**Background**

A brand that sells robot and model parts online wants its own standard-size hobby servo with metal gears: a small actuator that turns a horn to the angle set by a pulse signal. Buyers use it in robot arms, grippers, camera mounts and radio-controlled models. Most returns of such servos are for stripped teeth, burnt motors and torn leads. The servo ships in a bag in a padded envelope.

**Goals**

- 100,000 a year, at a factory cost of about 6 US dollars.
- 180° of travel, with end stops that take its own full torque.
- At 6.6 V: 1.96 N m at stall (2 kg on a 100 mm arm), 0.65 N m lasting, and 400°/s unloaded.
- No more than 1° of free play at the horn.
- It survives being left stalled by a beginner.
- Worn gears can be changed with hand tools, without soldering.
- It looks sturdy and distinct in a small web picture.

**Constraints**

- Panel opening 41 x 20.5 mm; four open 4.5 mm mounting holes on 48.5 x 10 mm; 54.2 mm across the ears, whose undersides lie 27.6 mm above the base.
- Height up to 48 mm with the output; mass up to 70 g with the lead.
- Output: 25-tooth spline, 5.9 mm across, with an M3 horn screw.
- Supply 4.8 to 6.6 V DC. Pulses of 500 to 2,500 µs every 20 ms.
- Lead of at least 250 mm, with a three-way 2.54 mm plug whose contacts carry 4 A. The servo may be lifted by it.
- Dry use, some dust, air up to 35 °C.
- The maker has general machining, casting, moulding, sheet metal, gear cutting from module 0.3 up, heat treatment, finishing and electronics assembly, with suppliers of catalogue and made-to-order parts for the rest.

**Design reasoning**

**What the numbers ask for**

1. **Loads.** The horn load is 2 kg x 9.81 = 20 N, at 100 mm. The same 1.96 N m also arrives at the end stops when a command overruns. The lasting load is a third of stall, so it sets the heat.

2. **Body.** The panel opening allows 20.5 mm across. I take 20.1 x 40.2 mm, which leaves 17.7 mm inside 1.2 mm walls. That width limits the motor and the largest wheel.

**Motor and ratio**

3. **Brushed motor, 17 x 17 mm.** A brushless motor would run cooler, but it needs a dearer drive, and the price aim rules it out. The motor gives 12.2 mN m and 15,800 rpm at 6 V. At 6.6 V, less 5% in lead and bridge, that is 12.7 mN m.

4. **Ratio 259.2:1.** Torque needs at least 1.96 / (0.0127 x 0.6) = 257, with 0.6 for losses. Unloaded, the motor turns at 15,800 x 6.6 / 6 = 17,380 rpm, so speed allows at most 17,380 / 66.7 = 261. The window is narrow, and 259.2 lies in it.

5. **Four spur meshes.** Three equal meshes would need 6.4:1 each. With a 10-tooth pinion at module 0.3 the wheel is already 19.2 mm across its pitch circle, too wide for 17.7 mm. Four meshes fit: 10:50, 11:49 and 12:48 at module 0.3, then 11:32 at module 0.5.

**Stacking it under the roof**

6. **Motor upright, at the end away from the output.** Lying down, it would need a right-angle mesh. Under the output, it would take the place of the angle sensor.

7. **Two gear pins.** The lower and upper gears turn freely on one 2 mm centre pin. The rear gear runs on a 1.5 mm pin directly over the motor, on a moulded hood that bridges the motor pinion. The rear wheel has a hollow hub that drops over this hood. The spline ends 43.3 mm above the base.

8. **Centre pin.** Taken as point loads, 261 N from the last mesh and 107 N from the one before bend it to about 1,200 MPa, against about 2,000 MPa for steel of 60 HRC. A 2.5 mm pin would leave only about 0.15 mm of wall in the lower pinion.

**Teeth that don't strip**

9. **Materials follow the tooth force.** It grows from about 9 N at the first wheel to 261 N at the last (1.96 N m / 8 mm / cos 20°). The first wheel is brass. The rear and upper wheels and the three pinions on the pins are case-hardened 16MnCr5. The motor pinion is 42CrMo4.

10. **Output gear in one piece, 7075 aluminium.** Gear, shaft and spline come from one bar. Hardened steel would wear better, but adds heat treatment and slower spline cutting; the price aim led to aluminium. Root stress at stall is about 245 / (4.5 x 0.5 x 0.37) = 294 MPa, against a yield of 500. The flanks are the weak spot, and call for steel after all (see the check).

**Holding the horn steady**

11. **Two ball bearings.** A 6 x 10 x 3 sits in the cover, and a 6 x 12 x 3 on a hollow deck post inside the gear's skirt. Their middles are 9.7 mm apart. The mesh puts about 200 N on the lower and 60 N on the upper. With the output's axis level, the horn load adds up to 13 and 33 N. With the axis upright, 2 kg on a 100 mm arm tilts the shaft instead, with 1.96 N m / 9.7 mm = 202 N on each bearing. Static ratings are about 295 and 218 N.

12. **Stops.** A 2 mm dowel in the output gear meets two shoulders in the cover at ±95°. It stands at 5.7 mm radius, so it pushes with 1.96 / 0.0057 = 344 N.

**Knowing the angle**

13. **Potentiometer on the output axis.** A magnetic encoder would not wear, but costs more, and 220° of track covers the 190° between stops. The shaft passes up through the lower bearing's post. A sliding acetal insert couples it to the gear without rotary play or much side load.

**Getting the heat out**

14. **Aluminium middle case.** At 0.65 N m, with 0.6 for losses, the motor draws about 1.2 A and turns 2.5 W into heat; in fresh grease it is nearer 1.1 A and 2 W. A 1.4 mm nylon wall over the 580 mm² round the can would cost 8 K/W. Instead, a 17.1 mm bore in aluminium leaves a 0.05 mm gap for paste, about 0.1 K/W. Nine grooves per side add surface; cut bright through black anodising, they also give the web picture its mark.

**Board, wires and lead**

15. **One board flat over the bottom cover.** The motor tabs solder straight into it. The sensor's 40 mm wires end in a small plug, so the board is connected outside the case. A foam pad holds the board off the sensor, and a film parts it from the motor. The controller's program is to cut the drive to a third after 2 s of stall. That still leaves 25 W / 9 = 2.8 W, too much for the case in warm air. So a thermistor stands on the board, its bead in paste against the aluminium wall, and by it the program eases the drive further, to hold the case at 60 °C.

16. **Lead.** A rubber grommet has a flange inside the wall, and its neck is squeezed by 0.4 mm in its notch, so a pull reaches the case before the solder.

**How the pieces are made**

- Gear cover, deck and bottom cover: moulded PA6-GF30, with drafted walls. The hood's window is formed through the deck plate, so the mould needs no slide.
- Middle case: extruded, sawn, milled at both ends and bored. A die casting would need draft in the motor's bore and takes anodising poorly.
- Gears: turned and hobbed. The toothed holes in the wheels are broached, and the pinions press into them.
- Bushes: turned brass, knurled, pressed into the mouldings.
- Drive insert moulded; grommet pressed in rubber; film, foam and labels die-cut.
- Control board: etched, placed and reflowed in a panel. The thermistor is soldered in afterwards, since its epoxy bead isn't made for the oven.
- Bought: motor, potentiometer, bearings, pins, screws, connectors, capacitor and thermistor.

**Putting it together**

1. Press the bushes and lower bearing into or onto the deck; screw the potentiometer underneath.
2. Slide in the lower gear from the side and drop in both pins.
3. Bring the motor, with its pinion pressed on, up from below and fix it with two screws.
4. Add the rear gear, then the output gear with its stop pin toward the lead, then the upper gear, whose wheel lies over the output wheel.
5. Fit the gear cover with its bushes and bearing.
6. Add the foam, spread paste on the motor and slide on the middle case.
7. Plug the sensor into the board, which has its film, thermistor and lead already, put paste on the thermistor's bead, lay the board in and solder the motor tabs.
8. Seat the grommet, add the bottom cover and drive four 1.8 x 28 screws from below. Apply the labels.

For service, the same four screws free the gear cover. The gears then lift out, the lowest sideways once its pin is drawn. Only the motor pinion stays behind: it is pressed on the motor, which is soldered to the board.

**Check against the brief**

Four changes called for below, a faster motor, a thermal fuse, a steel output gear and closer bearing seats, are not yet in the model that follows. All hold up its release, the one against fire first.

- Stall torque: 12.7 mN m x 259.2 x 0.6 = 1.98 N m; to be tested, since it rests on the 0.6.
- Speed: 402°/s before friction, with almost no margin, so missed once four greased meshes drag on it. The motor must be wound faster at the same stall torque; how much has to be tested, and the plug's 4 A allows 4 / 3.8 = 1.05 times at most. Should the drag take more than those 5%, the buyer must give up some speed or torque.
- Lasting 0.65 N m: missed by the sum below. If the case's sides alone shed 2.5 W (2,770 mm² at 15 W/m²K), they run about 60 K above the air. This is a tight point. In air of 35 °C it would make 95 °C, which burns fingers, so by the thermistor the program holds the case at 60 °C. Then only 0.65 x √(25 / 60) = 0.42 N m lasts there, and 0.65 x √(40 / 60) = 0.53 N m in air of 20 °C: would the buyer take that, or pay for a brushless motor?
- Travel 180°: met, with 5° spare each way.
- Stripped teeth: not shown. Notch, fatigue and blows to the horn have to be worked out for all gears, and fatigue for the centre pin, then tested.
- End stops: missed by the dowel's seat, and to be tested once the gear is of steel. The shoulder should give way at about 520 N, against 344 N, without the shock of a fast arrival. The dowel's seat in the aluminium gear is weaker: pushed 1.6 mm above it, its edge bears 344 / (2 x 2.2) x (4 + 6 x 1.6 / 2.2) = 650 MPa, past the yield of 500, which also calls for steel. Together with the mesh, that push puts about 240 N on the upper bearing, past its static rating of 218 N. But the shaft stands still there, and for a standing ball bearing a rating of half the load will do: 218 / 240 = 0.91, against 0.5. Whether a fast arrival dents it, the test must show.
- Free play: missed at worst. The teeth alone give 0.46°; with play on pins and in bushes I estimate 0.85°. Bearing seats at the far edge of their 0.13 mm zone add 0.13 x tan 23° / 8.2 = 0.39°, so the moulds must hold them closer. Then to be tested.
- Left stalled: missed. The program eases the drive by time and by the thermistor, which is to be tested, but nothing backs it up. Should the program or the bridge fail, 6.6 V x 3.8 A = 25 W could set it alight, and a short in the bridge draws still more without passing through the motor. So a thermal fuse close to both must cut the supply by itself, yet hold through a stall that the program eases. Its place and the temperature at which it opens have to be found by trial, since the winding heats sooner than the can.
- Gear change: met. The lower, rear, upper and output gears are changed singly. The motor pinion alone would need the motor unsoldered, so motor, pinion, board and lead are sold soldered together as one spare, with paste for the can and the thermistor's bead. It plugs into the sensor, slides in from below and is held by the two motor screws.
- Sturdy, distinct look: left to the bright grooves; the buyer has to judge it in a small picture.
- Panel, ears, spline and horn screw: met. The body is 40.3 x 20.2 mm over its parting line, for an opening of 41 x 20.5 mm. The ears span 54.2 mm at 27.6 mm, with four open 4.5 mm holes on 48.5 x 10 mm; the spline has 25 teeth, 5.9 mm across, and an M3 thread. The grommet goes through the panel first, with the body tilted.
- Height 43.3 mm of 48 and mass 60 g of 70, or about 65 g with the steel gear: met.
- Signal: to be tested with the controller's program.
- Supply: met by a motor for 4.8 to 6.6 V, though at 4.8 V it gives only about 1.4 N m and 290°/s. The peak of 3.8 A is close to the plug's 4 A.
- Lead about 300 mm, against 250: met. Lifting by the lead, and posting in a padded envelope: to be tested.
- Dry use and dust: to be tested. Lips back the lower joint and the deck backs the upper one, which stays 0.15 mm open; there are no gaskets. It is not waterproof.
- Cost: not costed. Quotes at 100,000 a year, with the changes above, have to be set against 6 US dollars. Brushed motor, potentiometer, brass first wheel and extruded case serve it.

Three more points stay open. The output gear's flanks pass first yield at stall (an estimated 1,150 MPa against 900), so they will bed in and wear under repeated stalls: the gear must be of case-hardened steel. And the meshes bind about 0.05 to 0.07 mm closer in, while a moulded seat may lie anywhere in a 0.13 mm zone, so the moulds must be tuned after first parts. Last, with the axis upright, a 2 kg load on a 100 mm arm puts 202 N on each bearing. The mesh force at stall can take either one past its static rating, to about 260 N on the upper or 400 N on the lower, so such an arm needs a bearing of its own: would the buyer sell it on that condition?

design.py (build123d, millimetres) builds the pieces and their assembly, and ends with product, the parts list, where each made piece names the folder of its shop programs. Its other words: bodies: what moves as one, the first standing still; joins: how the copies of a body hold; joints: a tree, each at 0 in the pose drawn; couples: gears, screws, belts and cables; cables: drawn only; order: each copy with the way it comes from, and how far; show: about six seconds of the product at work; yearly: how many are made in a year; spec: the ratings, loads, sizes and flows of such a product; drives: what moves each axis; tools: tool points with their payload; tolerances: datums, sizes and fits that matter, by piece. Part 1 of 2:

FILE: design.py
"""Standard-size digital servo: metal gears, two ball bearings, finned aluminium middle case."""

import functools
import math

from build123d import *


# The case. Its pieces have the middle of the base as their origin; the lead leaves toward +y.
LENGTH = 40.2
WIDTH = 20.1
CORNER_R = 1
LOWER_SEAM = 6
UPPER_SEAM = 23
DRAFT = 0.6
RIM = 0.8  # left round the rebates at both seams
REBATE = 1  # their depth
REBATE_R = 1.5
SEAM_GAP = 0.15  # keeps the gear cover off the middle case, so that the screws clamp the deck
FIT = 0.1  # play across a rebate
CHAMFER = 0.2  # usual lead-in
REBATE_W = WIDTH - 2 * RIM
REBATE_L = LENGTH - 2 * RIM
SCREW_X = 15.6  # pattern of the four case screws
SCREW_Y = 35.8
SCREW_D = 1.8
SCREW_L = 28
SCREW_HEAD = 3.4, 1.5  # across and high
SCREW_HOLE = 2
INSIDE_R = 0.3  # in the mouldings' inside corners
GATE_ROOM = 0.6  # left free in front of a moulding's gate, for its stub
POST_R = 2.1  # round each case screw

# The three upright axes, along the case
OUTPUT_Y = 10
CENTRE_Y = -1
MOTOR_Y = -10  # the rear pin stands over the motor

# Gear cover
WALL = 1.2
ROOF_REAR = 32.7
ROOF_RIDGE = 36.7
ROOF_FRONT = 34.6
RIDGE_Y = 9.5
ROOF_EDGE_R = 0.4
PLATEAU_Z = 38.3
PLATEAU_W = 13.8
PLATEAU_FROM = -16
PLATEAU_TO = 7
PLATEAU_R = 2
PLATEAU_DRAFT = 11
RAMP_PITCH = 7.5  # two ramps from the plateau down to the motor end
RAMP_W = 3
RAMP_L = 3.6
BOSS_D = 13.8
BOSS_Z = 39
BOSS_DRAFT = 13
CROWN_D = 11.5
CROWN_Z = 39.5
SHAFT_HOLE = 6.4
SPUR_ANGLE = 45  # two spurs from the boss down to the corners
SPUR_ROOT = 2.5
SPUR_TIP = 1.3
SPUR_REACH = 12.8
EAR_SPAN = 54.2  # standard servo mount: four 4.5 holes on 48.5 x 10, panel opening 41 x 20.5
EAR_W = 19.7
EAR_Z = 27.6
EAR_T = 3
EAR_R = 2
EAR_BLEND = 0.6  # between each ear and the end wall
EJECTOR_D, EJECTOR_H, EJECTOR_Y = 3.4, 0.1, 23.6  # a round mark under each ear
PARTING_W, PARTING_H = 0.05, 0.15  # the mould's parting line round the cover
MOUNT_X = 10
MOUNT_Y = 48.5
MOUNT_D = 4.5
MOUNT_SLOT = 2.5
GUSSET_W = 1.2
GUSSET_H = 1.7
PILOT_D = 1.55  # for the case screws
PILOT_TOP = 30.8
SEAT_WALL = 1.4  # of the boss round each bush
SEAT_RIB = 0.8  # ties each boss to the plateau's walls
STOP_ANGLE = 95  # the stop pin meets the cover this far from neutral
STOP_T, STOP_CORE, STOP_NOSE = 5, 2, 1.8  # each stop is a cored block
KEY_X, KEY_Y, KEY_W, KEY_PLAY = 7.3, 3.75, 1.2, 0.03  # a rib on each side wall keys into the deck between the two loaded axes
PAD_PITCH, PAD_L, PAD_CRUSH = 27, 4, 0.03  # four pads in the rebate grip the deck's long edges

# Middle case
FINS = 9
FIN_PITCH = 1.4
FIN_FIRST = 8.7
GROOVE_W = 0.8
GROOVE_DEPTH = 0.5
CASE_WALL = 1.4
CRADLE_D = 17.1  # bored to a slip fit on the motor's can, with heat paste between
CRADLE_LEAD = 0.3
CHANNEL_D = 2.2  # for the case screws
PORT_NECK = 1.4  # the screw channels open into the voids
POCKET_W = 11  # void behind the motor
POCKET_L = 3.4

# Bottom cover
BEVEL = 1.2
RECESS_R = 2.5
RECESS_H = 1.6
DIMPLE_D = 2.8
DIMPLE_H = 0.3
DIMPLE_Y = 3.2
PIP_D = 1.2
PIP_H = 0.15
FLOOR = 1.1
LIP = 0.8  # width and height
BOTTOM_WALL = RIM + FIT / 2 + LIP
INNER_W = WIDTH - 2 * BOTTOM_WALL
INNER_L = LENGTH - 2 * BOTTOM_WALL
STEP_Z = 2.8  # top of the blocks over the screw recesses, clear of the board
LEDGE_Y, LEDGE_L, LEDGE_T = 12.5, 1.2, 1  # two ribs under the board's free end

# Deck
DECK_Z = UPPER_SEAM - REBATE
DECK_TOP = UPPER_SEAM + REBATE
DECK_PLAY = 0.25  # across the rebates; the cover's keys and pads locate it
DECK_W = REBATE_W - DECK_PLAY
DECK_FROM, DECK_TO = (DECK_PLAY - REBATE_L) / 2, REBATE_L / 2 - GATE_ROOM  # it is gated at the lead end
DECK_LEAD = 0.3
HOOD_D = 6.6  # bridges the motor pinion and carries the rear pin
HOOD_BORE = 4.4
HOOD_WINDOW = 1.1
HOOD_CEILING = 25.8
HOOD_TOP = 28.5
PLINTH_D, PLINTH_ANGLE = 7.2, 270  # shoulder of the tower that carries the lower bearing; it is open toward the lower wheel
TOWER_BORE = 3.3
TOWER_RIB = 4.2
SMALL_SCREW_D = 1.6
SMALL_HOLE = 1.8
SMALL_PILOT = 1.35

# Gear train, 20 degree involute, 259.2 : 1. Each mesh: module, teeth of pinion and wheel, profile shifts of pinion and wheel.
MESH_1 = 0.3, 10, 50, 0.4, -0.4  # module 0.3 is the finest hob
MESH_2 = 0.3, 11, 49, 0.45, -0.45
MESH_3 = 0.3, 12, 48, 0.35, -0.35
MESH_4 = 0.5, 11, 32, 0.45, 0.09
PRESSURE_ANGLE = 20
BACKLASH = 0.02  # off each tooth of the pinions and the output gear
WHEEL_BACKLASH = 0.03  # off each tooth of the three fine wheels, which run between moulded seats
PRESS = 0.02  # interference of a press fit
MOTOR_PRESS = 0.02  # of the motor's shaft (h6) in its pinion (H7)
SPIGOT_PRESS = 0.02  # of a pinion's teeth in the brass wheel
TIP_PRESS, FLANK_PLAY, BROACH_R = 0.015, 0.03, 0.05  # in a hardened wheel: only the tips press, and the hole's corners are round
CENTRE_PIN_D, CENTRE_PIN_L = 2, 14
REAR_PIN_D, REAR_PIN_L = 1.5, 9.5
PIN_PLAY = 0.02  # in a pinion's bore; too small to grind, it is reamed to size before its thin case is given
BUSH_PLAY = 0.01  # of a pin in its bushes
SEAT_ZONE = 0.13  # across the zone in which the axis of each moulded seat lies, measured from the centre pin's seat
PIN_BUSH = REAR_PIN_D, 3.5, 1.2  # pin, knurled seat and its length; one at each end of the rear pin
DECK_BUSH = CENTRE_PIN_D, 5.5, 1.2  # under the centre pin
COVER_BUSH = CENTRE_PIN_D, 4.5, 2.3  # over the centre pin
FLANGE_W, FLANGE_T = 0.5, 0.3  # the deck bush has no flange, and stands on the floor of its seat
END_PLAY = 0.05  # under each gear
FLOAT = 0.15  # over the gears and the output's shoulder, for the mouldings' scatter
WHEEL_GAP = 0.35  # between a wheel and what turns under it
PROUD = 0.1  # a pinion stands out of its wheel, and the deck bush out of the deck, by this; they take the thrust
MOTOR_PINION_Z, MOTOR_PINION_L = 23.7, 1.9
LOWER_SPIGOT_D, LOWER_FACE = 3.7, 1
REAR_SPIGOT_D, REAR_FACE = 3.9, 1.2
UPPER_SPIGOT_D, UPPER_FACE = 6.2, 2.1
OUTPUT_FACE = 4.5
LOWER_Z = DECK_TOP + PROUD + END_PLAY
REAR_WHEEL_Z = LOWER_Z + PROUD + LOWER_FACE + WHEEL_GAP
UPPER_Z = OUTPUT_Z = REAR_WHEEL_Z + REAR_FACE + WHEEL_GAP
UPPER_WHEEL_Z = OUTPUT_Z + OUTPUT_FACE + WHEEL_GAP
REAR_Z = HOOD_TOP + FLANGE_T + END_PLAY
TRAIN_TOP = UPPER_WHEEL_Z + UPPER_FACE + PROUD
LOWER_PINION_L, REAR_PINION_L, UPPER_PINION_L = UPPER_Z - END_PLAY - LOWER_Z, TRAIN_TOP - REAR_Z, TRAIN_TOP - UPPER_Z
BELL_D, BELL_BORE, BELL_WEB = 10, 7.2, 1.3  # the rear wheel's hollow hub
BELL_DEPTH = REAR_Z + PROUD - REAR_WHEEL_Z
BELL_H = BELL_DEPTH + BELL_WEB
SEAT_Z = TRAIN_TOP + FLOAT + FLANGE_T
SEAT_TOP = PLATEAU_Z - WALL

# Output gear
SPLINE_TEETH = 25  # standard 25T servo spline, for a horn with an M3 screw
SPLINE_D = 5.9
SPLINE_ROOT = 5.2
SPLINE_LAND = 0.16
SPLINE_TOP = 43.3
SPLINE_L = 3.1
NECK_L = 0.8  # the shaping tool runs out here, and drops its chips
NECK_D = 5.1
HORN_THREAD = 3
HORN_DEPTH = 5.5
HORN_DRILL, HORN_DRILL_DEPTH = 2.5, 7.2
SHAFT_D = 6.7
SKIRT_D = 13.6  # holds the lower bearing under the last mesh
STOP_PIN_D, STOP_PIN_L, STOP_PIN_R, STOP_PIN_DEPTH = 2, 5, 5.7, 2.2
STOP_PIN_Z = OUTPUT_Z + OUTPUT_FACE - STOP_PIN_DEPTH
STOP_WAY_R, STOP_WAY_TOP = STOP_PIN_R + STOP_PIN_D / 2 + 0.25, STOP_PIN_Z + STOP_PIN_L + WHEEL_GAP  # its way under the cover's roof
STOP_PIN_HOLE, STOP_PIN_DRILL, STOP_PIN_LEAD = STOP_PIN_D - PRESS, 1.85, 0.1

# Output bearings. Each is pressed into or onto its moulding by the ring that stands still; the output gear slips into both.
# At stall the last mesh pushes with 261 N: 201 N on the lower bearing (static rating 295) and 60 N on the upper (218).
UPPER_BEARING = 6, 10, 3  # bore, outside, width
LOWER_BEARING = 6, 12, 3
UPPER_BEARING_Z = 35.3
LOWER_BEARING_Z = REAR_WHEEL_Z
RING_PRESS = 0.03  # of a ring in or on nylon
RING_PLAY = 0.006  # of a ring in or on the output gear
RELIEF = 0.15  # a shoulder stands clear of the other ring by this
SHOULDER_W = 0.5
JOURNAL_D, BEARING_SEAT_D = UPPER_BEARING[0] - RING_PLAY, LOWER_BEARING[1] + RING_PLAY  # g5 and G6
SHOULDER_Z = UPPER_BEARING_Z - FLOAT
TOWER_TOP = LOWER_BEARING_Z + LOWER_BEARING[2] - 0.1

# Drive insert. It is an Oldham coupling: it slides along a slot in the output gear, which lies square to the stop pin,
# and the potentiometer's flats slide across it. So it sets the zero, loses no motion, and puts no side load on the potentiometer.
INSERT_W, INSERT_L, INSERT_T, INSERT_R = 5.2, 7, 2, 1.25
INSERT_FLOAT = 0.2  # each way
INSERT_RIB_D, INSERT_RIB_PITCH, INSERT_CRUSH = 0.8, 3.4, 0.03  # two ribs on each flank
INSERT_GRIP = 0.06  # on the potentiometer's flats
SLOT_L = INSERT_L + 2 * INSERT_FLOAT
NOOK_SPAN, NOOK_W = SLOT_L + 2 * GATE_ROOM, 2.2  # a nook at each end of the slot takes the stub of the insert's gate, either way round
SLOT_Z = LOWER_BEARING_Z + LOWER_BEARING[2] + RELIEF
SLOT_TOP = SLOT_Z + INSERT_T + 0.1
INSERT_Z = SLOT_TOP - INSERT_T
WELL_D, WELL_H = 3.5, 0.8  # clears the end of the potentiometer's shaft

# Motor
MOTOR_D, MOTOR_L = 17, 17
MOTOR_CAP_D, MOTOR_CAP_L = 16.4, 2.4
MOTOR_BOSS_D, MOTOR_BOSS_H, MOTOR_TAIL_H = 5, 1.2, 0.8
MOTOR_SHAFT_D = 1.5
MOTOR_SCREW_PITCH, MOTOR_SCREW_L, MOTOR_SCREW_HEAD, MOTOR_THREAD_L = 11, 4, (3.2, 1.3), 2.8
TAB_PITCH, TAB_W, TAB_T, TAB_L = 12, 1.4, 0.3, 2.6

# Potentiometer
POT_W, POT_H = 10, 4.5
POT_LUG_PITCH, POT_LUG_D, POT_LUG_T = 13.4, 3.2, 1
POT_SHAFT_D, POT_FLATS, POT_SHAFT_L = 3, 2, 9.2
POT_PILOT_D, POT_PILOT_H, POT_PILOT_PLAY = 5, 0.9, 0.04  # centres it in the deck
POT_PIN_PITCH, POT_PIN_Y, POT_PIN_L = 2.5, 4.2, 2.5
POT_SCREW_L, POT_SCREW_HEAD = 5, (3, 1.3)
POT_Z = DECK_Z - POT_H

# Board, film and foam
BOARD_Z, BOARD_T = 3.1, 0.8
BOARD_W, BOARD_FROM, BOARD_TO = 16.2, -18.1, 16
BOARD_TOP = BOARD_Z + BOARD_T
TAB_HOLE = 1.6
LEAD_PAD_PITCH, LEAD_PAD_Y, LEAD_HOLE = 2.5, 12.5, 0.9
SOCKET_X, SOCKET_Y, SOCKET_PITCH, SOCKET_HOLE = -5.9, 10.6, 1.25, 0.5  # middle pin of the potentiometer's 3-way 1.25 connector
SOCKET_W, SOCKET_L, SOCKET_H, SOCKET_WALL, SOCKET_FLOOR, SOCKET_OFFSET = 3.2, 5.5, 4.2, 0.5, 1, 0.45
SOCKET_PIN_D, SOCKET_PIN_L = 0.4, 2.2
SENSOR_PLUG_H, SENSOR_KEY_W = 4.2, 1.2
CAPACITOR_Y, CAPACITOR_D, CAPACITOR_H, CAPACITOR_BASE, CAPACITOR_BASE_H = 3.7, 6.3, 7.7, 6.6, 1
FILM_W, FILM_L, FILM_T, FILM_R = 9, 15.6, 0.25, 2
FOAM_W, FOAM_T, FOAM_R, FOAM_SQUEEZE, FOAM_Y = 6, 4, 0.5, 1.5, 9.3
FOAM_H = POT_Z - BOARD_TOP + FOAM_SQUEEZE
THERMISTOR_D, THERMISTOR_L, THERMISTOR_RISE, THERMISTOR_GAP = 2.4, 3, 3.3, 0.05  # its bead stands clear of the bottom cover's lip; heat paste fills the gap to the middle case
THERMISTOR_LEAD_D, THERMISTOR_LEAD_L, THERMISTOR_PITCH, THERMISTOR_HOLE = 0.4, 1.8, 1.27, 0.5
THERMISTOR_X, THERMISTOR_Y = WIDTH / 2 - CASE_WALL - THERMISTOR_GAP - THERMISTOR_D / 2, 3.7

# Lead, grommet and plug
WIRE_D = 1.4
POT_WIRE_D = 0.7
LOOP_X, LOOP_Y, LOOP_Z, LOOP_R, LOOP_RISE = 7, 3.8, 11.8, 2.4, 1.8  # the slack of the potentiometer's lead lies round the foam pad
LEAD_Z = 4.5
NOTCH_W, NOTCH_H = 5.8, 3
GROMMET_SQUEEZE = 0.4  # of its neck in the notch, which grips the lead
GROMMET_L = 6.6
GROMMET_ROOT = 7.2, 3.9
GROMMET_TIP = 6.6, 3.3
COLLAR = 8, 4.7
COLLAR_Y, COLLAR_L = 1, 1.3
ANCHOR, ANCHOR_L = (7.4, 4.2), 1  # flange inside the case
PLUG_PITCH = 2.54  # three-way servo plug for 0.64 square pins
PLUG_W, PLUG_L, PLUG_T = 7.9, 14, 2.6
PLUG_X, PLUG_Y = 12, -48
LEAD_WAY = (  # x, y, z, heading and climb of the lead, which is about 300 long
    (-0.4, 34.5, 9, 96, 42), (-1.6, 47.5, 16.3, 93, 14), (-2.2, 63.5, 18, 90, 3), (-1, 80, 18.4, 82, 0), (7, 98, 16, 42, -14),
    (30, 96, 8, -42, -14), (58, 45, 0.7, -68, 0), (66, 2, 0.7, -100, 0), (46, -38, 0.7, -140, 0), (PLUG_X + 12, PLUG_Y, 0.7, -180, 0))

# Labels, blank
LABEL_T = 0.1
LABEL_W, LABEL_L, LABEL_R, LABEL_Y = 10.7, 15.8, 0.6, -6.5
STICKER_D, STICKER_X, STICKER_Z = 8.2, -2.2, 6.8

UP = Align.CENTER, Align.CENTER, Align.MIN
DOWN = Align.CENTER, Align.CENTER, Align.MAX


def polar(radius, degrees):
    return radius * math.cos(math.radians(degrees)), radius * math.sin(math.radians(degrees))


def tip_d(module, teeth, shift):
    return module * (teeth + 2 + 2 * shift)


def root_d(module, teeth, shift):
    return module * (teeth - 2.5 + 2 * shift)


def pinion_of(mesh):
    return mesh[0], mesh[1], mesh[3]


def wheel_of(mesh):
    return mesh[0], mesh[2], mesh[4]


@functools.cache
def gear_outline(module, teeth, shift, tip=None, tight=0, backlash=BACKLASH):
    """Involute teeth, the first on +x. tip: their diameter, if they are topped; tight comes off all diameters and off each tooth."""
    alpha = math.radians(PRESSURE_ANGLE)
    base_r = module * teeth / 2 * math.cos(alpha)
    tip_r = ((tip or tip_d(module, teeth, shift)) - tight) / 2
    root_r = (root_d(module, teeth, shift) - tight) / 2
    foot_r = max(base_r, root_r + 0.4 * module)
    at_base = (math.pi / 2 + 2 * shift * math.tan(alpha) - (backlash + tight) / module) / teeth + math.tan(alpha) - alpha

    def half_tooth(r):
        roll = math.acos(base_r / r)
        return math.degrees(at_base - math.tan(roll) + roll)

    radii = [foot_r + (tip_r - foot_r) * f for f in (0, 0.15, 0.4, 0.7, 1)]
    pitch = 360 / teeth
    half_gap = pitch / 2 - half_tooth(foot_r)
    root_fillet = (-1, 1), (-0.85, 0.4), (-0.55, 0.08), (0, 0), (0.55, 0.08), (0.85, 0.4), (1, 1)  # shares of the gap and of the foot's height
    with BuildSketch() as outline:
        with BuildLine():
            for middle in (k * pitch for k in range(teeth)):
                for side in (-1, 1):
                    Spline([polar(r, middle + side * half_tooth(r)) for r in radii])
                ThreePointArc([polar(tip_r, middle + side * half_tooth(tip_r)) for side in (-1, 0, 1)])
                Spline([polar(root_r + up * (foot_r - root_r), middle + pitch / 2 + across * half_gap) for across, up in root_fillet])
        make_face()
    return outline.sketch


def socket_outline(mesh, spigot_d, hardened=False):
    """The toothed hole in a wheel, tight on the topped teeth of its pinion. A hardened wheel can't give, so it is tight on their tips alone."""
    if not hardened:
        return gear_outline(*pinion_of(mesh), spigot_d, SPIGOT_PRESS)
    with BuildSketch() as outline:
        add(gear_outline(*pinion_of(mesh), spigot_d - TIP_PRESS - FLANK_PLAY, -FLANK_PLAY))
        fillet(outline.vertices().group_by(SortBy.DISTANCE)[-1], BROACH_R)
    return outline.sketch


def spline_points():
    """Corners of the serration, with a tooth on +x."""
    pitch, crest, groove = 360 / SPLINE_TEETH, math.degrees(SPLINE_LAND / SPLINE_D), math.degrees(SPLINE_LAND / 2 / SPLINE_ROOT)
    tooth = (SPLINE_ROOT, groove - pitch / 2), (SPLINE_D, -crest), (SPLINE_D, crest), (SPLINE_ROOT, pitch / 2 - groove)
    return [polar(d / 2, k * pitch + angle) for k in range(SPLINE_TEETH) for d, angle in tooth]


def wedge(root, tip, length, foot, high, low):
    """A drafted rib along +x, root to tip wide, that stands on z = foot; its back falls from high to low."""
    with BuildPart() as rib:
        with BuildSketch(Plane.XY.offset(foot)):
            Polygon((0, -root / 2), (length, -tip / 2), (length, tip / 2), (0, root / 2), align=None)
        extrude(amount=high - foot, taper=2)
        split(bisect_by=Plane((0, 0, high), z_dir=(high - low, 0, length)), keep=Keep.BOTTOM)
    return rib.part


def taper_of(height, degrees=DRAFT):
    return height * math.tan(math.radians(degrees))


def corners(reach):
    """The four corners of the case, each rounded about its screw and reaching so far past it."""
    with BuildSketch() as squares:
        with GridLocations(SCREW_X + 8 - 2 * reach, SCREW_Y + 8 - 2 * reach, 2, 2):
            RectangleRounded(8, 8, reach)
    return squares.sketch


def keys(play):
    """The two keys between gear cover and deck, larger all round by play."""
    with BuildSketch() as ribs:
        with Locations((0, KEY_Y)):
            with GridLocations(KEY_X + WIDTH / 2, 0, 2, 1):
                Rectangle(WIDTH / 2 - KEY_X + 2 * play, KEY_W + 2 * play)
    return ribs.sketch


def roof_outline(drop):
    """The gear cover from the side, with its roof lowered by drop."""
    with BuildSketch(Plane.YZ) as outline:
        Polygon((-LENGTH / 2, 0), (LENGTH / 2, 0), (LENGTH / 2, ROOF_FRONT - drop), (RIDGE_Y, ROOF_RIDGE - drop), (-LENGTH / 2, ROOF_REAR - drop), align=None)
    return outline.sketch


def roof_edges(shell):
    """The edges round the roof, without its ridge."""
    return shell.edges().filter_by(lambda e: e.bounding_box().min.Z > EAR_Z + 1 and abs(e.center().X) + abs(e.center().Y - RIDGE_Y) > 1)


def plateau(inset):
    """The raised label plateau, smaller all round by inset."""
    foot = ROOF_REAR - WALL
    spread = taper_of(PLATEAU_Z - foot, PLATEAU_DRAFT) - inset
    with BuildPart() as block:
        with BuildSketch(Plane.XY.offset(foot)):
            with Locations((0, (PLATEAU_FROM + PLATEAU_TO) / 2)):
                RectangleRounded(PLATEAU_W + 2 * spread, PLATEAU_TO - PLATEAU_FROM + 2 * spread, PLATEAU_R + spread)
        extrude(amount=PLATEAU_Z - inset - foot, taper=PLATEAU_DRAFT)
        fillet(block.edges().group_by(Axis.Z)[-1], 0.3)
    return block.part


def gear_room(wall):
    """The room under the gear cover, before its posts and seats go in."""
    with BuildPart() as room:
        with BuildSketch(Plane.XY.offset(UPPER_SEAM)):
            RectangleRounded(WIDTH - 2 * wall, LENGTH - 2 * wall, REBATE_R)
        extrude(amount=ROOF_RIDGE - UPPER_SEAM, taper=DRAFT)
        extrude(roof_outline(wall), amount=WIDTH, both=True, mode=Mode.INTERSECT)
        fillet(roof_edges(room), INSIDE_R)
        add(plateau(wall))
    return room.part


def ear_plate():
    """Both ears as one plate, with four keyhole slots."""
    with BuildPart() as plate:
        with BuildSketch(Plane.XY.offset(EAR_Z)):
            RectangleRounded(EAR_W, EAR_SPAN, EAR_R)
        extrude(amount=EAR_T, taper=1)
        fillet(plate.edges().group_by(Axis.Z)[-1], 0.3)
        with Locations((0, 0, EAR_Z)):
            with GridLocations(MOUNT_X, MOUNT_Y, 2, 2):
                Cone(MOUNT_D / 2, MOUNT_D / 2 + taper_of(EAR_T, 1), EAR_T, align=UP, mode=Mode.SUBTRACT)
        with Locations((0, 0, EAR_Z + EAR_T)):
            with GridLocations(MOUNT_X, MOUNT_Y, 2, 2):
                Cone(MOUNT_D / 2, MOUNT_D / 2 + 0.25, 0.25, align=DOWN, mode=Mode.SUBTRACT)
        with BuildSketch(Plane.XY.offset(EAR_Z + EAR_T)):
            with GridLocations(MOUNT_X, EAR_SPAN, 2, 2):
                Rectangle(MOUNT_SLOT, EAR_SPAN - MOUNT_Y)
        extrude(amount=-EAR_T, taper=1, mode=Mode.SUBTRACT)
        with Locations((0, -EJECTOR_Y, EAR_Z), (0, EJECTOR_Y, EAR_Z)):
            Cylinder(EJECTOR_D / 2, EJECTOR_H, align=UP, mode=Mode.SUBTRACT)
        # blends that run out just inside the drafted end walls
        wall_y = LENGTH / 2 - taper_of(EAR_T + EAR_BLEND) - 0.02
        with BuildSketch(Plane.YZ):
            with Locations((0, EAR_Z + EAR_T + EAR_BLEND)):
                Rectangle(2 * (wall_y + EAR_BLEND), 2 * EAR_BLEND, align=(Align.CENTER, Align.MAX))
                with GridLocations(2 * (wall_y + EAR_BLEND), 0, 2, 1):
                    Circle(EAR_BLEND - 0.01, mode=Mode.SUBTRACT)
        extrude(amount=WIDTH / 2 - CORNER_R, both=True)
    return plate.part


def gear_pocket():
    """All that is hollow in the gear cover."""
    bore, outside, width = UPPER_BEARING
    seat_r, bushes = (outside - RING_PRESS) / 2, ((CENTRE_Y, COVER_BUSH), (MOTOR_Y, PIN_BUSH))
    with BuildPart() as pocket:
        add(gear_room(WALL))
        # corner posts
        with BuildSketch(Plane.XY.offset(DECK_TOP)):
            add(corners(POST_R))
        extrude(amount=ROOF_RIDGE - DECK_TOP, taper=-DRAFT, mode=Mode.SUBTRACT)
        # bosses for the two bushes and the bearing
        for y, (pin_d, seat_d, seat_l) in bushes:
            with Locations((0, y, SEAT_Z)):
                Cone(seat_d / 2 + SEAT_WALL, seat_d / 2 + SEAT_WALL + taper_of(4, 2), 4, align=UP, mode=Mode.SUBTRACT)
        with BuildSketch(Plane.XY.offset(SEAT_Z + FLANGE_T)):
            with Locations((0, CENTRE_Y), (0, MOTOR_Y)):
                Rectangle(WIDTH, SEAT_RIB)
        extrude(amount=PLATEAU_Z - SEAT_Z, taper=-1, mode=Mode.SUBTRACT)
        with Locations((0, OUTPUT_Y, UPPER_BEARING_Z - 0.3)):
            Cone(outside / 2 + WALL, outside / 2 + WALL + taper_of(3, 2), 3, align=UP, mode=Mode.SUBTRACT)
        # a way for the stop pin under the falling roof, and a shoulder for it on each side
        with BuildSketch(Plane.XZ.offset(-OUTPUT_Y)):
            Polygon((0, UPPER_WHEEL_Z), (STOP_WAY_R, UPPER_WHEEL_Z), (STOP_WAY_R, STOP_WAY_TOP - CHAMFER), (STOP_WAY_R - CHAMFER, STOP_WAY_TOP), (0, STOP_WAY_TOP), align=None)
        revolve(axis=Axis((0, OUTPUT_Y, 0), (0, 0, 1)), revolution_arc=180)
        for side in (-1, 1):
            with BuildSketch(Plane.XY.offset(UPPER_WHEEL_Z)):
                with Locations(Location((0, OUTPUT_Y), 90 + side * STOP_ANGLE)):
                    with Locations((outside / 2 + 0.2, side * (STOP_PIN_D + STOP_T) / 2)):
                        Rectangle(6, STOP_T, align=(Align.MIN, Align.CENTER))
                        with Locations((STOP_NOSE, 0)):
                            Rectangle(6, STOP_CORE, align=(Align.MIN, Align.CENTER), mode=Mode.SUBTRACT)
            extrude(amount=6, taper=-DRAFT, mode=Mode.SUBTRACT)
        # rebate for the deck, with its pads and keys; at the lead end the wall comes down beside the deck
        with BuildSketch(Plane.XY.offset(UPPER_SEAM)):
            RectangleRounded(REBATE_W, REBATE_L, REBATE_R)
            with GridLocations(DECK_W - 2 * PAD_CRUSH + RIM, PAD_PITCH, 2, 2):
                Rectangle(RIM, PAD_L, mode=Mode.SUBTRACT)
            with Locations((0, DECK_TO)):
                Rectangle(SCREW_X - POST_R, RIM, align=(Align.CENTER, Align.MIN), mode=Mode.SUBTRACT)
        extrude(amount=REBATE)
        with BuildSketch(Plane.XY.offset(UPPER_SEAM)):
            add(keys(0))
        extrude(amount=ROOF_RIDGE - UPPER_SEAM, taper=-DRAFT, mode=Mode.SUBTRACT)
        # room for the upper wheel
        wheel_r, ceiling = tip_d(*wheel_of(MESH_3)) / 2 + 0.25, SEAT_Z - 0.25
        with BuildSketch(Plane.YZ):
            with Locations((CENTRE_Y, 0)):
                Polygon((0, UPPER_Z), (wheel_r, UPPER_Z), (wheel_r, ceiling - CHAMFER), (wheel_r - CHAMFER, ceiling), (0, ceiling), align=None)
        revolve(axis=Axis((0, CENTRE_Y, 0), (0, 0, 1)))
        # seats, with their lead-ins
        for y, (pin_d, seat_d, seat_l) in bushes:
            with Locations((0, y, SEAT_Z)):
                Cylinder(seat_d / 2, SEAT_TOP - SEAT_Z, align=UP)
        with BuildSketch(Plane.YZ):
            with Locations((OUTPUT_Y, UPPER_BEARING_Z)):
                Polygon((0, -1.3), (outside / 2 + 0.2, -1.3), (outside / 2 + 0.15, -0.3), (seat_r, 0), (seat_r, width), (seat_r - SHOULDER_W, width), (seat_r - SHOULDER_W, width + RELIEF),
                        (SHAFT_HOLE / 2, width + RELIEF), (SHAFT_HOLE / 2, CROWN_Z - UPPER_BEARING_Z), (0, CROWN_Z - UPPER_BEARING_Z), align=None)
        revolve(axis=Axis((0, OUTPUT_Y, 0), (0, 0, 1)))
        with Locations((0, 0, DECK_TOP)):
            with GridLocations(SCREW_X, SCREW_Y, 2, 2):
                Cylinder(PILOT_D / 2, PILOT_TOP - DECK_TOP, align=UP)
                Cone(SCREW_HOLE / 2, PILOT_D / 2, 0.5, align=UP)
    return pocket.part


def make_gear_cover():
    with BuildPart() as cover:
        # shell, parted at the underside of the ears
        with BuildSketch(Plane.XY.offset(EAR_Z)) as waist:
            RectangleRounded(WIDTH, LENGTH, CORNER_R)
        extrude(amount=ROOF_RIDGE - EAR_Z + 1, taper=DRAFT)
        extrude(roof_outline(0), amount=WIDTH, both=True, mode=Mode.INTERSECT)
        fillet(roof_edges(cover), ROOF_EDGE_R)
        extrude(waist.sketch, amount=UPPER_SEAM + SEAM_GAP - EAR_Z, taper=DRAFT)
        with BuildSketch(Plane.XY.offset(EAR_Z)):
            RectangleRounded(WIDTH + 2 * PARTING_W, LENGTH + 2 * PARTING_W, CORNER_R + PARTING_W)
        extrude(amount=PARTING_H)
        # plateau with its ramps
        add(plateau(0))
        for x in (-RAMP_PITCH / 2, RAMP_PITCH / 2):
            with Locations(Location((x, PLATEAU_FROM + 0.3), -90)):
                add(wedge(RAMP_W, RAMP_W, RAMP_L + 0.3, ROOF_REAR - 0.3, PLATEAU_Z, ROOF_REAR))
        # stepped boss with its spurs
        with BuildSketch(Plane.YZ) as boss:
            with Locations((OUTPUT_Y, 0)):
                Polygon((0, ROOF_FRONT - 0.5), (BOSS_D / 2 + taper_of(BOSS_Z - ROOF_FRONT + 0.5, BOSS_DRAFT), ROOF_FRONT - 0.5), (BOSS_D / 2, BOSS_Z),
                        (CROWN_D / 2 + 0.1, BOSS_Z), (CROWN_D / 2, CROWN_Z), (0, CROWN_Z), align=None)
            fillet([v for v in boss.vertices() if v.Y >= BOSS_Z and round(v.X - OUTPUT_Y, 2) in (BOSS_D / 2, CROWN_D / 2)], 0.25)
        revolve(axis=Axis((0, OUTPUT_Y, 0), (0, 0, 1)))
        with Locations((0, OUTPUT_Y)):
            with PolarLocations(BOSS_D / 2 - 0.4, 2, 90 - SPUR_ANGLE, 4 * SPUR_ANGLE):
                add(wedge(SPUR_ROOT, SPUR_TIP, SPUR_REACH - BOSS_D / 2 + 0.4, ROOF_FRONT - 0.3, BOSS_Z - 0.1, ROOF_FRONT + 0.1))
        # ears with their gussets
        add(ear_plate())
        with PolarLocations(LENGTH / 2 - 0.3, 2, 90):
            add(wedge(GUSSET_W, GUSSET_W, (EAR_SPAN - LENGTH) / 2 - 0.1, EAR_Z + EAR_T - 0.5, EAR_Z + EAR_T + GUSSET_H, EAR_Z + EAR_T + 0.1))
        add(gear_pocket(), mode=Mode.SUBTRACT)
    return cover.part


@functools.cache
def case_section(cradle_d=CRADLE_D):
    """The section: a cradle for the motor, a room for the electronics and four screw channels."""
    with BuildSketch() as room:
        with Locations((0, MOTOR_Y)):
            Rectangle(WIDTH - 2 * CASE_WALL, LENGTH / 2 - CASE_WALL - MOTOR_Y, align=(Align.CENTER, Align.MIN))
            Circle(CRADLE_D / 2 + CASE_WALL, mode=Mode.SUBTRACT)
        add(corners(POST_R + 0.1), mode=Mode.SUBTRACT)
        fillet(room.vertices().group_by(Axis.Y)[0], 1)
    with BuildSketch() as section:
        RectangleRounded(WIDTH, LENGTH, CORNER_R)
        add(room.sketch, mode=Mode.SUBTRACT)
        with Locations((0, MOTOR_Y)):
            Circle(cradle_d / 2, mode=Mode.SUBTRACT)
        with Locations((0, CASE_WALL - LENGTH / 2)):
            RectangleRounded(POCKET_W, POCKET_L, 0.5, align=(Align.CENTER, Align.MIN), mode=Mode.SUBTRACT)
        for x in (-1, 1):
            for y in (-1, 1):
                with Locations(Location((x * SCREW_X / 2, y * SCREW_Y / 2), math.degrees(math.atan2(-y, -2.5 * x)))):
                    Circle(CHANNEL_D / 2, mode=Mode.SUBTRACT)
                    Rectangle(3.4, PORT_NECK, align=(Align.MIN, Align.CENTER), mode=Mode.SUBTRACT)
    return section.sketch


def make_middle_case():
    with BuildPart() as case:
        extrude(Plane.XY.offset(LOWER_SEAM) * case_section(), amount=UPPER_SEAM - LOWER_SEAM, dir=(0, 0, 1))
        with BuildSketch(Plane.XY.offset(LOWER_SEAM), Plane.XY.offset(DECK_Z)):
            RectangleRounded(REBATE_W, REBATE_L, REBATE_R)
        extrude(amount=REBATE, mode=Mode.SUBTRACT)
        # lead-ins of both rebates and the cradle
        ends = case.faces().filter_by(Axis.Z).sort_by(Axis.Z)
        chamfer(ends[0].inner_wires()[0].edges() + ends[-1].inner_wires()[0].edges(), CHAMFER)
        with Locations((0, MOTOR_Y, DECK_Z)):
            Cone(CRADLE_D / 2 - CRADLE_LEAD, CRADLE_D / 2 + CRADLE_LEAD, 2 * CRADLE_LEAD, align=DOWN, mode=Mode.SUBTRACT)
        with BuildSketch(Plane.XZ):
            with Locations((0, FIN_FIRST + (FINS - 1) * FIN_PITCH / 2)):
                with GridLocations(WIDTH, FIN_PITCH, 2, FINS):
                    Rectangle(2 * GROOVE_DEPTH, GROOVE_W)
        extrude(amount=LENGTH, both=True, mode=Mode.SUBTRACT)
    return case.part


def board_room():
    """The room in the bottom cover, less its corner posts and the seats of the board."""
    with BuildPart() as room:
        with BuildSketch(Plane.XY.offset(STEP_Z)):
            Rectangle(INNER_W, INNER_L)
            add(corners(POST_R), mode=Mode.SUBTRACT)
        extrude(amount=LOWER_SEAM - STEP_Z)
        draft(room.faces().filter_by(Axis.Z, reverse=True), Plane.XY.offset(LOWER_SEAM), -DRAFT)
        with BuildSketch(Plane.XY.offset(FLOOR)):
            Rectangle(INNER_W - 2 * taper_of(LOWER_SEAM - STEP_Z), INNER_L - 2 * taper_of(LOWER_SEAM - STEP_Z))
            add(corners(RECESS_R + 1), mode=Mode.SUBTRACT)
        extrude(amount=STEP_Z - FLOOR)
        fillet(room.edges().group_by(Axis.Z)[0], INSIDE_R)
        with Locations((0, LEDGE_Y, FLOOR)):
            with GridLocations(INNER_W, 0, 2, 1):
                Box(2 * LEDGE_L, LEDGE_T, BOARD_Z - FLOOR, align=UP, mode=Mode.SUBTRACT)
    return room.part


def make_bottom_cover():
    with BuildPart() as cover:
        with BuildSketch(Plane.XY.offset(LOWER_SEAM)):
            RectangleRounded(WIDTH, LENGTH, CORNER_R)
        extrude(amount=-LOWER_SEAM, taper=DRAFT)
        with BuildSketch(Plane.XZ):
            Polygon((BEVEL - WIDTH / 2, 0), (WIDTH / 2 - BEVEL, 0), (WIDTH / 2 - BEVEL + LOWER_SEAM, LOWER_SEAM), (BEVEL - WIDTH / 2 - LOWER_SEAM, LOWER_SEAM), align=None)
        extrude(amount=LENGTH, both=True, mode=Mode.INTERSECT)
        with BuildSketch(Plane.YZ):
            Polygon((BEVEL - LENGTH / 2, 0), (LENGTH / 2 - BEVEL, 0), (LENGTH / 2 - BEVEL + LOWER_SEAM, LOWER_SEAM), (BEVEL - LENGTH / 2 - LOWER_SEAM, LOWER_SEAM), align=None)
        extrude(amount=WIDTH, both=True, mode=Mode.INTERSECT)
        add(board_room(), mode=Mode.SUBTRACT)
        # lips that locate it in the middle case
        with BuildSketch(Plane.XY.offset(LOWER_SEAM)):
            with GridLocations(INNER_W + LIP, 0, 2, 1):
                Rectangle(LIP, SCREW_Y - 2 * POST_R)
            with GridLocations(0, INNER_L + LIP, 1, 2):
                Rectangle(SCREW_X - 2 * POST_R, LIP)
        extrude(amount=LIP, taper=3)
        # notch for the grommet
        with Locations((0, LENGTH / 2, LOWER_SEAM - NOTCH_H)):
            Box(NOTCH_W, 2 * BOTTOM_WALL + 1, NOTCH_H + LIP, align=UP, mode=Mode.SUBTRACT)
        # screw recesses and holes
        with BuildSketch():
            add(corners(RECESS_R))
        extrude(amount=RECESS_H, mode=Mode.SUBTRACT)
        with GridLocations(SCREW_X, SCREW_Y, 2, 2):
            Cylinder(SCREW_HOLE / 2, LOWER_SEAM, align=UP, mode=Mode.SUBTRACT)
        # dimple with a pip; a sprue here would stand out of the base, so the gate lies under the grommet
        with Locations((0, DIMPLE_Y, DIMPLE_H)):
            Cone(DIMPLE_D / 2, DIMPLE_D / 2 - DIMPLE_H, DIMPLE_H, align=DOWN, mode=Mode.SUBTRACT)
            Cylinder(PIP_D / 2, PIP_H, align=DOWN)
    return cover.part


def hood_room():
    """The room for the motor's boss and pinion, open toward the lower wheel."""
    with BuildPart() as room:
        with Locations((0, MOTOR_Y, DECK_Z)):
            Cylinder(MOTOR_BOSS_D / 2 + 0.03, MOTOR_BOSS_H + 0.1, align=UP)
            Cone(HOOD_BORE / 2 + taper_of(HOOD_CEILING - DECK_Z), HOOD_BORE / 2, HOOD_CEILING - DECK_Z, align=UP)
        with BuildSketch(Plane.XY.offset(DECK_Z)):
            with Locations((0, MOTOR_Y)):
                Circle(HOOD_D / 2 + 0.25)
                with Locations((0, HOOD_WINDOW)):
                    Rectangle(2 * HOOD_D, HOOD_D, align=(Align.CENTER, Align.MIN), mode=Mode.INTERSECT)
        extrude(amount=HOOD_CEILING - DECK_Z, taper=DRAFT)
    return room.part


def make_deck():
    seat_r, pilot_r, post_h = (LOWER_BEARING[0] + RING_PRESS) / 2, (POT_PILOT_D + POT_PILOT_PLAY) / 2, POT_H - POT_LUG_T
    with BuildPart() as deck:
        with BuildSketch(Plane.XY.offset(DECK_Z)):
            with Locations((0, DECK_FROM)):
                Rectangle(DECK_W, DECK_TO - DECK_FROM, align=(Align.CENTER, Align.MIN))
            add(corners(SCREW_HOLE / 2), mode=Mode.SUBTRACT)
        extrude(amount=DECK_TOP - DECK_Z)
        with BuildSketch(Plane.XY.offset(UPPER_SEAM)):
            add(keys(KEY_PLAY))
        extrude(amount=REBATE, mode=Mode.SUBTRACT)
        chamfer(deck.edges().group_by(Axis.Z)[-1], DECK_LEAD)
        # hood over the motor pinion, which carries the rear pin
        with Locations((0, MOTOR_Y, DECK_TOP)):
            Cone(HOOD_D / 2, HOOD_D / 2 - taper_of(HOOD_TOP - DECK_TOP, 1), HOOD_TOP - DECK_TOP, align=UP)
        fillet(deck.edges(Select.LAST).filter_by(GeomType.CIRCLE).group_by(Axis.Z)[0], INSIDE_R)
        add(hood_room(), mode=Mode.SUBTRACT)
        with Locations((0, MOTOR_Y, DECK_Z)):
            with GridLocations(MOTOR_SCREW_PITCH, 0, 2, 1):
                Cylinder(SMALL_HOLE / 2, DECK_TOP - DECK_Z, align=UP, mode=Mode.SUBTRACT)
        # seats of the two bushes
        for y, z, (pin_d, seat_d, seat_l) in ((CENTRE_Y, DECK_TOP, DECK_BUSH), (MOTOR_Y, HOOD_TOP, PIN_BUSH)):
            with Locations((0, y, z)):
                Cylinder(seat_d / 2, seat_l, align=DOWN, mode=Mode.SUBTRACT)
        # tower for the lower bearing, on a ribbed plinth
        with BuildSketch(Plane.YZ):
            with Locations((OUTPUT_Y, 0)):
                Polygon((0, DECK_TOP), (seat_r, DECK_TOP), (seat_r, TOWER_TOP - 0.4), (seat_r - 0.15, TOWER_TOP), (0, TOWER_TOP), align=None)
        revolve(axis=Axis((0, OUTPUT_Y, 0), (0, 0, 1)))
        with Locations(Location((0, OUTPUT_Y, DECK_TOP), (0, 0, 90 - PLINTH_ANGLE / 2))):
            Cone(PLINTH_D / 2 + 0.1, PLINTH_D / 2, LOWER_BEARING_Z - DECK_TOP, PLINTH_ANGLE, align=(None, None, Align.MIN))
        with Locations((0, OUTPUT_Y)):
            with PolarLocations(PLINTH_D / 2 - 0.4, 3, 0, 270):
                add(wedge(1.3, 1.3, TOWER_RIB, DECK_TOP - 0.2, LOWER_BEARING_Z - 0.2, DECK_TOP + 0.3))
        with Locations((0, OUTPUT_Y, DECK_Z)):
            Cone(TOWER_BORE / 2 + taper_of(8), TOWER_BORE / 2, 8, align=UP, mode=Mode.SUBTRACT)
        # pilot bore, slot and screw posts for the potentiometer
        with Locations((0, OUTPUT_Y, DECK_Z)):
            Cylinder(pilot_r, POT_PILOT_H + 0.1, align=UP, mode=Mode.SUBTRACT)
            with GridLocations(0, POT_W + 2 * FIT + 1, 1, 2):
                Box(POT_W - 3, 1, 1.5, align=DOWN)
            with GridLocations(POT_LUG_PITCH, 0, 2, 1):
                Cone(POT_LUG_D / 2, POT_LUG_D / 2 + taper_of(post_h), post_h, align=DOWN)
        with Locations((0, OUTPUT_Y, DECK_Z - post_h)):
            with GridLocations(POT_LUG_PITCH, 0, 2, 1):
                Cylinder(SMALL_PILOT / 2, POT_SCREW_L - POT_LUG_T + 0.6, align=UP, mode=Mode.SUBTRACT)
    return deck.part


def pinion(mesh, pin_d, length, spigot_d, spigot_l, way):
    """A steel pinion. At its top (way 1) or bottom (way -1) its teeth are topped to a spigot, which is pressed into the wheel."""
    end = length if way > 0 else 0
    with BuildPart() as gear:
        extrude(gear_outline(*pinion_of(mesh)), amount=length)
        with BuildSketch(Plane.XZ):
            Polygon((spigot_d / 2 - CHAMFER, end), (spigot_d / 2, end - way * CHAMFER), (spigot_d / 2, end - way * spigot_l),
                    (spigot_d, end - way * spigot_l), (spigot_d, end), align=None)
        revolve(axis=Axis.Z, mode=Mode.SUBTRACT)
        Cylinder((pin_d + PIN_PLAY) / 2, length, align=UP, mode=Mode.SUBTRACT)
    return gear.part


def make_motor_pinion():
    with BuildPart() as gear:
        extrude(gear_outline(*pinion_of(MESH_1)), amount=MOTOR_PINION_L)
        Cylinder((MOTOR_SHAFT_D - MOTOR_PRESS) / 2, MOTOR_PINION_L, align=UP, mode=Mode.SUBTRACT)
    return gear.part


def make_lower_pinion():
    return pinion(MESH_2, CENTRE_PIN_D, LOWER_PINION_L, LOWER_SPIGOT_D, LOWER_FACE + PROUD, -1)


def make_rear_pinion():
    return pinion(MESH_3, REAR_PIN_D, REAR_PINION_L, REAR_SPIGOT_D, BELL_WEB + PROUD, -1)


def make_upper_pinion():
    return pinion(MESH_4, CENTRE_PIN_D, UPPER_PINION_L, UPPER_SPIGOT_D, UPPER_FACE + PROUD, 1)


def make_lower_wheel():
    with BuildPart() as wheel:
        extrude(gear_outline(*wheel_of(MESH_1), backlash=WHEEL_BACKLASH), amount=LOWER_FACE)
        extrude(socket_outline(MESH_2, LOWER_SPIGOT_D), amount=LOWER_FACE, mode=Mode.SUBTRACT)
    return wheel.part


def make_rear_wheel():
    with BuildPart() as wheel:
        extrude(gear_outline(*wheel_of(MESH_2), backlash=WHEEL_BACKLASH), amount=REAR_FACE)
        Cylinder(BELL_D / 2, BELL_H, align=UP)
        chamfer(wheel.edges().group_by(Axis.Z)[-1], CHAMFER)
        Cylinder(BELL_BORE / 2, BELL_DEPTH, align=UP, mode=Mode.SUBTRACT)
        extrude(socket_outline(MESH_3, REAR_SPIGOT_D, hardened=True), amount=BELL_H, mode=Mode.SUBTRACT)
    return wheel.part


def make_upper_wheel():
    with BuildPart() as wheel:
        extrude(gear_outline(*wheel_of(MESH_3), backlash=WHEEL_BACKLASH), amount=UPPER_FACE)
        extrude(socket_outline(MESH_4, UPPER_SPIGOT_D, hardened=True), amount=UPPER_FACE, mode=Mode.SUBTRACT)
    return wheel.part


def make_output_gear():
    top, seat, foot = SPLINE_TOP - OUTPUT_Z, SHOULDER_Z - OUTPUT_Z, LOWER_BEARING_Z - OUTPUT_Z
    neck = top - SPLINE_L - NECK_L
    seat_r, width = BEARING_SEAT_D / 2, LOWER_BEARING[2]
    with BuildPart() as gear:
        with BuildSketch(Plane.XY.offset(top - SPLINE_L)):
            Polygon(*spline_points(), align=None)
        extrude(amount=SPLINE_L)
        with Locations((0, 0, top)):
            Cone(SPLINE_D / 2 - CHAMFER + top, SPLINE_D / 2 - CHAMFER, top, align=DOWN, mode=Mode.INTERSECT)
        # skirt, shaft and journal
        with BuildSketch(Plane.XZ):
            Polygon((0, foot), (SKIRT_D / 2, foot), (SKIRT_D / 2, 0), (SHAFT_D / 2, 0), (SHAFT_D / 2, seat), (JOURNAL_D / 2, seat), (JOURNAL_D / 2, neck - CHAMFER),
                    (JOURNAL_D / 2 - CHAMFER, neck), (NECK_D / 2, neck), (NECK_D / 2, neck + NECK_L), (0, neck + NECK_L), align=None)
        revolve(axis=Axis.Z)
        extrude(gear_outline(*wheel_of(MESH_4)), amount=OUTPUT_FACE)
        # seat of the lower bearing, slot for the drive insert and hole for the stop pin
        with BuildSketch(Plane.XZ):
            with Locations((0, foot)):
                Polygon((0, 0), (seat_r + CHAMFER, 0), (seat_r, CHAMFER), (seat_r, width), (seat_r - SHOULDER_W, width), (seat_r - SHOULDER_W, width + RELIEF), (0, width + RELIEF), align=None)
        revolve(axis=Axis.Z, mode=Mode.SUBTRACT)
        with BuildSketch(Plane.XY.offset(SLOT_Z - OUTPUT_Z)):
            RectangleRounded(INSERT_W, SLOT_L, INSERT_R)
            SlotOverall(NOOK_SPAN, NOOK_W, rotation=90)
        extrude(amount=SLOT_TOP - SLOT_Z, mode=Mode.SUBTRACT)
        with Locations((0, 0, SLOT_TOP - OUTPUT_Z)):
            Cylinder(WELL_D / 2, WELL_H, align=UP, mode=Mode.SUBTRACT)
        with Locations((STOP_PIN_R, 0, OUTPUT_FACE)):
            Cylinder(STOP_PIN_HOLE / 2, STOP_PIN_DEPTH, align=DOWN, mode=Mode.SUBTRACT)
            Cone(STOP_PIN_HOLE / 2, STOP_PIN_HOLE / 2 + STOP_PIN_LEAD, STOP_PIN_LEAD, align=DOWN, mode=Mode.SUBTRACT)
            with Locations((0, 0, -STOP_PIN_DEPTH)):
                Cone(0.05, STOP_PIN_DRILL / 2, taper_of(STOP_PIN_DRILL / 2 - 0.05, 31), align=DOWN, mode=Mode.SUBTRACT)
        # thread for the horn screw
        with BuildSketch(Plane.XZ):
            with Locations((0, top)):
                Polygon((0, 0), (0, -HORN_DRILL_DEPTH - taper_of(HORN_DRILL / 2, 20)), (HORN_DRILL / 2, -HORN_DRILL_DEPTH), (HORN_DRILL / 2, -HORN_DEPTH),
                        (HORN_THREAD / 2, -HORN_DEPTH), (HORN_THREAD / 2, 0), align=None)
        revolve(axis=Axis.Z, mode=Mode.SUBTRACT)
    return gear.part

def make_drive_insert():
    with BuildPart() as insert:
        with BuildSketch():
            RectangleRounded(INSERT_W - FIT, INSERT_L, INSERT_R)
            with GridLocations(INSERT_W - INSERT_RIB_D + 2 * INSERT_CRUSH, INSERT_RIB_PITCH, 2, 2):
                Circle(INSERT_RIB_D / 2)
        extrude(amount=INSERT_T)
        with BuildSketch(Plane.XY.offset(INSERT_T)):
            RectangleRounded(INSERT_W - FIT - 2 * CHAMFER, INSERT_L - 2 * CHAMFER, INSERT_R - CHAMFER)
        extrude(amount=-INSERT_T, taper=-40, mode=Mode.INTERSECT)
        with BuildSketch():
            RectangleRounded(POT_SHAFT_D + 2 * INSERT_FLOAT, POT_FLATS - INSERT_GRIP, 0.3)
        extrude(amount=INSERT_T, mode=Mode.SUBTRACT)
        chamfer(insert.faces().sort_by(Axis.Z)[0].inner_wires()[0].edges(), CHAMFER)
    return insert.part


def bush(pin_d, seat_d, seat_l, flange_w=FLANGE_W, proud=FLANGE_T):
    """A brass bush for a gear pin. Its origin lies in the mouth of its seat, out of which it stands by proud."""
    bore_r = (pin_d + BUSH_PLAY) / 2
    with BuildPart() as sleeve:
        Cylinder(seat_d / 2 + PRESS, seat_l, align=DOWN)
        chamfer(sleeve.edges().group_by(Axis.Z)[0], CHAMFER)
        Cylinder(seat_d / 2 + PRESS + flange_w, proud, align=UP)
        with Locations((0, 0, proud)):
            Cylinder(bore_r, seat_l + proud, align=DOWN, mode=Mode.SUBTRACT)
            Cone(bore_r, bore_r + CHAMFER / 2, CHAMFER / 2, align=DOWN, mode=Mode.SUBTRACT)
    return sleeve.part


def make_pin_bush():
    return bush(*PIN_BUSH)


def make_deck_bush():
    return bush(*DECK_BUSH, 0, PROUD)


def make_cover_bush():
    return bush(*COVER_BUSH)


def make_pin(diameter, length):
    with BuildPart() as pin:
        Cylinder(diameter / 2, length, align=UP)
        chamfer(pin.edges().filter_by(GeomType.CIRCLE), diameter / 10)
    return pin.part


def make_inner_ring(bore, outside, width):
    with BuildPart() as ring:
        with BuildSketch(Plane.XZ) as section:
            with Locations((bore / 2, 0)):
                Rectangle((outside - bore) / 7, width, align=Align.MIN)
            chamfer(section.vertices().group_by(Axis.X)[0], 0.1)
        revolve(axis=Axis.Z)
    return ring.part


def make_outer_ring(bore, outside, width):  # one with its balls and cage
    ring_t = (outside - bore) / 7
    with BuildPart() as ring:
        with BuildSketch(Plane.XZ) as section:
            with Locations((outside / 2, width / 2)):
                Rectangle(ring_t, width, align=(Align.MAX, Align.CENTER))
                chamfer(section.vertices().group_by(Axis.X)[-1], 0.1)
                Rectangle((outside - bore) / 2 - ring_t - 0.04, width - 0.3, align=(Align.MAX, Align.CENTER))
        revolve(axis=Axis.Z)
    return ring.part


def make_motor():  # its armature, magnets and brushes are left undrawn
    with BuildPart() as motor:
        Cylinder(MOTOR_D / 2, MOTOR_L - MOTOR_CAP_L, align=DOWN)
        fillet(motor.edges().group_by(Axis.Z)[-1], 0.7)
        with Locations((0, 0, -MOTOR_L)):
            Cylinder(MOTOR_CAP_D / 2, MOTOR_CAP_L, align=UP)
            Cylinder(MOTOR_BOSS_D / 2, MOTOR_TAIL_H, align=DOWN)
            with GridLocations(TAB_PITCH, 0, 2, 1):
                Box(TAB_T, TAB_W, TAB_L, align=DOWN)
        Cylinder(MOTOR_BOSS_D / 2, MOTOR_BOSS_H, align=UP)
        chamfer(motor.edges().group_by(Axis.Z)[-1], 0.3)
        with Locations((0, 0, MOTOR_BOSS_H)):
            Cylinder(MOTOR_SHAFT_D / 2 + 0.02, MOTOR_L, align=DOWN, mode=Mode.SUBTRACT)
        with GridLocations(MOTOR_SCREW_PITCH, 0, 2, 1):
            Cylinder(SMALL_SCREW_D / 2, MOTOR_THREAD_L, align=DOWN, mode=Mode.SUBTRACT)
    return motor.part


def make_motor_shaft():
    with BuildPart() as shaft:
        with Locations((0, 0, MOTOR_PINION_Z + MOTOR_PINION_L - DECK_Z)):
            Cylinder(MOTOR_SHAFT_D / 2, MOTOR_L + 2, align=DOWN)
        chamfer(shaft.edges().group_by(Axis.Z)[-1], 0.15)
    return shaft.part


def make_potentiometer():
    with BuildPart() as pot:
        with BuildSketch():
            RectangleRounded(POT_W, POT_W, 1)
        extrude(amount=POT_H)
        Cylinder(POT_PILOT_D / 2, POT_H + POT_PILOT_H, align=UP)
        chamfer(pot.edges().group_by(Axis.Z)[-1], CHAMFER)
        with BuildSketch():
            SlotCenterToCenter(POT_LUG_PITCH, POT_LUG_D)
            with GridLocations(POT_LUG_PITCH, 0, 2, 1):
                Circle(SMALL_HOLE / 2, mode=Mode.SUBTRACT)
        extrude(amount=POT_LUG_T)
        with Locations((0, POT_PIN_Y)):
            with GridLocations(POT_PIN_PITCH, 0, 3, 1):
                Box(0.9, TAB_T, POT_PIN_L, align=DOWN)
        with Locations((0, 0, 1)):
            Cylinder(POT_SHAFT_D / 2 + 0.02, POT_H, align=UP, mode=Mode.SUBTRACT)
    return pot.part


def make_potentiometer_shaft():
    with BuildPart() as shaft:
        with Locations((0, 0, POT_H + POT_SHAFT_L)):
            Cylinder(POT_SHAFT_D / 2, POT_SHAFT_L + POT_H - 1.1, align=DOWN)
        chamfer(shaft.edges().group_by(Axis.Z)[-1], 0.3)
        with Locations((0, 0, INSERT_Z - POT_Z - 0.5)):
            with GridLocations(0, POT_FLATS + 1, 1, 2):
                Box(POT_SHAFT_D, 1, POT_SHAFT_L, align=UP, mode=Mode.SUBTRACT)
    return shaft.part


def make_screw(diameter, length, head_d, head_h, tapping):
    """A pan-head screw with a cross recess; a tapping screw is pointed."""
    point, end_r = (0.8 * diameter, 0.11 * diameter) if tapping else (0.12 * diameter, 0.38 * diameter)
    with BuildPart() as screw:
        Cylinder(head_d / 2, head_h, align=UP)
        fillet(screw.edges().group_by(Axis.Z)[-1], head_h / 2)
        Cylinder(diameter / 2, length - point, align=DOWN)
        with Locations((0, 0, -length)):
            Cone(end_r, diameter / 2, point, align=UP)
        for plane in (Plane.XZ, Plane.YZ):
            with BuildSketch(plane):
                Polygon((-0.3 * head_d, head_h), (-0.08 * head_d, 0.3 * head_h), (0.08 * head_d, 0.3 * head_h), (0.3 * head_d, head_h), align=None)
            extrude(amount=diameter / 8, both=True, mode=Mode.SUBTRACT)
    return screw.part


def board_outline():
    with BuildSketch() as outline:
        with Locations((0, BOARD_FROM)):
            Rectangle(BOARD_W, BOARD_TO - BOARD_FROM, align=(Align.CENTER, Align.MIN))
        add(corners(POST_R + 0.3), mode=Mode.SUBTRACT)
    return outline.sketch


def make_board():
    with BuildPart() as board:
        extrude(board_outline(), amount=BOARD_T)
        with Locations((-TAB_PITCH / 2, MOTOR_Y), (TAB_PITCH / 2, MOTOR_Y)):
            Hole(TAB_HOLE / 2)
        with Locations([(k * LEAD_PAD_PITCH, LEAD_PAD_Y) for k in (-1, 0, 1)]):
            Hole(LEAD_HOLE / 2)
        with Locations((SOCKET_X, SOCKET_Y)):
            with GridLocations(0, SOCKET_PITCH, 1, 3):
                Hole(SOCKET_HOLE / 2)
        with Locations((THERMISTOR_X, THERMISTOR_Y)):
            with GridLocations(0, THERMISTOR_PITCH, 1, 2):
                Hole(THERMISTOR_HOLE / 2)
    return board.part


def make_capacitor():
    with BuildPart() as capacitor:
        Box(CAPACITOR_BASE, CAPACITOR_BASE, CAPACITOR_BASE_H, align=UP)
        chamfer(capacitor.edges().filter_by(Axis.Z).group_by(Axis.X)[-1], 1)  # marks the plus side
        Cylinder(CAPACITOR_D / 2, CAPACITOR_H, align=UP)
        fillet(capacitor.edges().group_by(Axis.Z)[-1], 0.4)
    return capacitor.part


def sensor_plug_outline():
    """The section of the potentiometer's plug, with the rib that keys it in its socket."""
    with BuildSketch() as outline:
        with Locations((SOCKET_OFFSET, 0)):
            Rectangle(SOCKET_W - 2 * SOCKET_WALL, SOCKET_L - 2 * SOCKET_WALL)
            Rectangle(SOCKET_W / 2, SENSOR_KEY_W, align=(Align.MIN, Align.CENTER))
    return outline.sketch
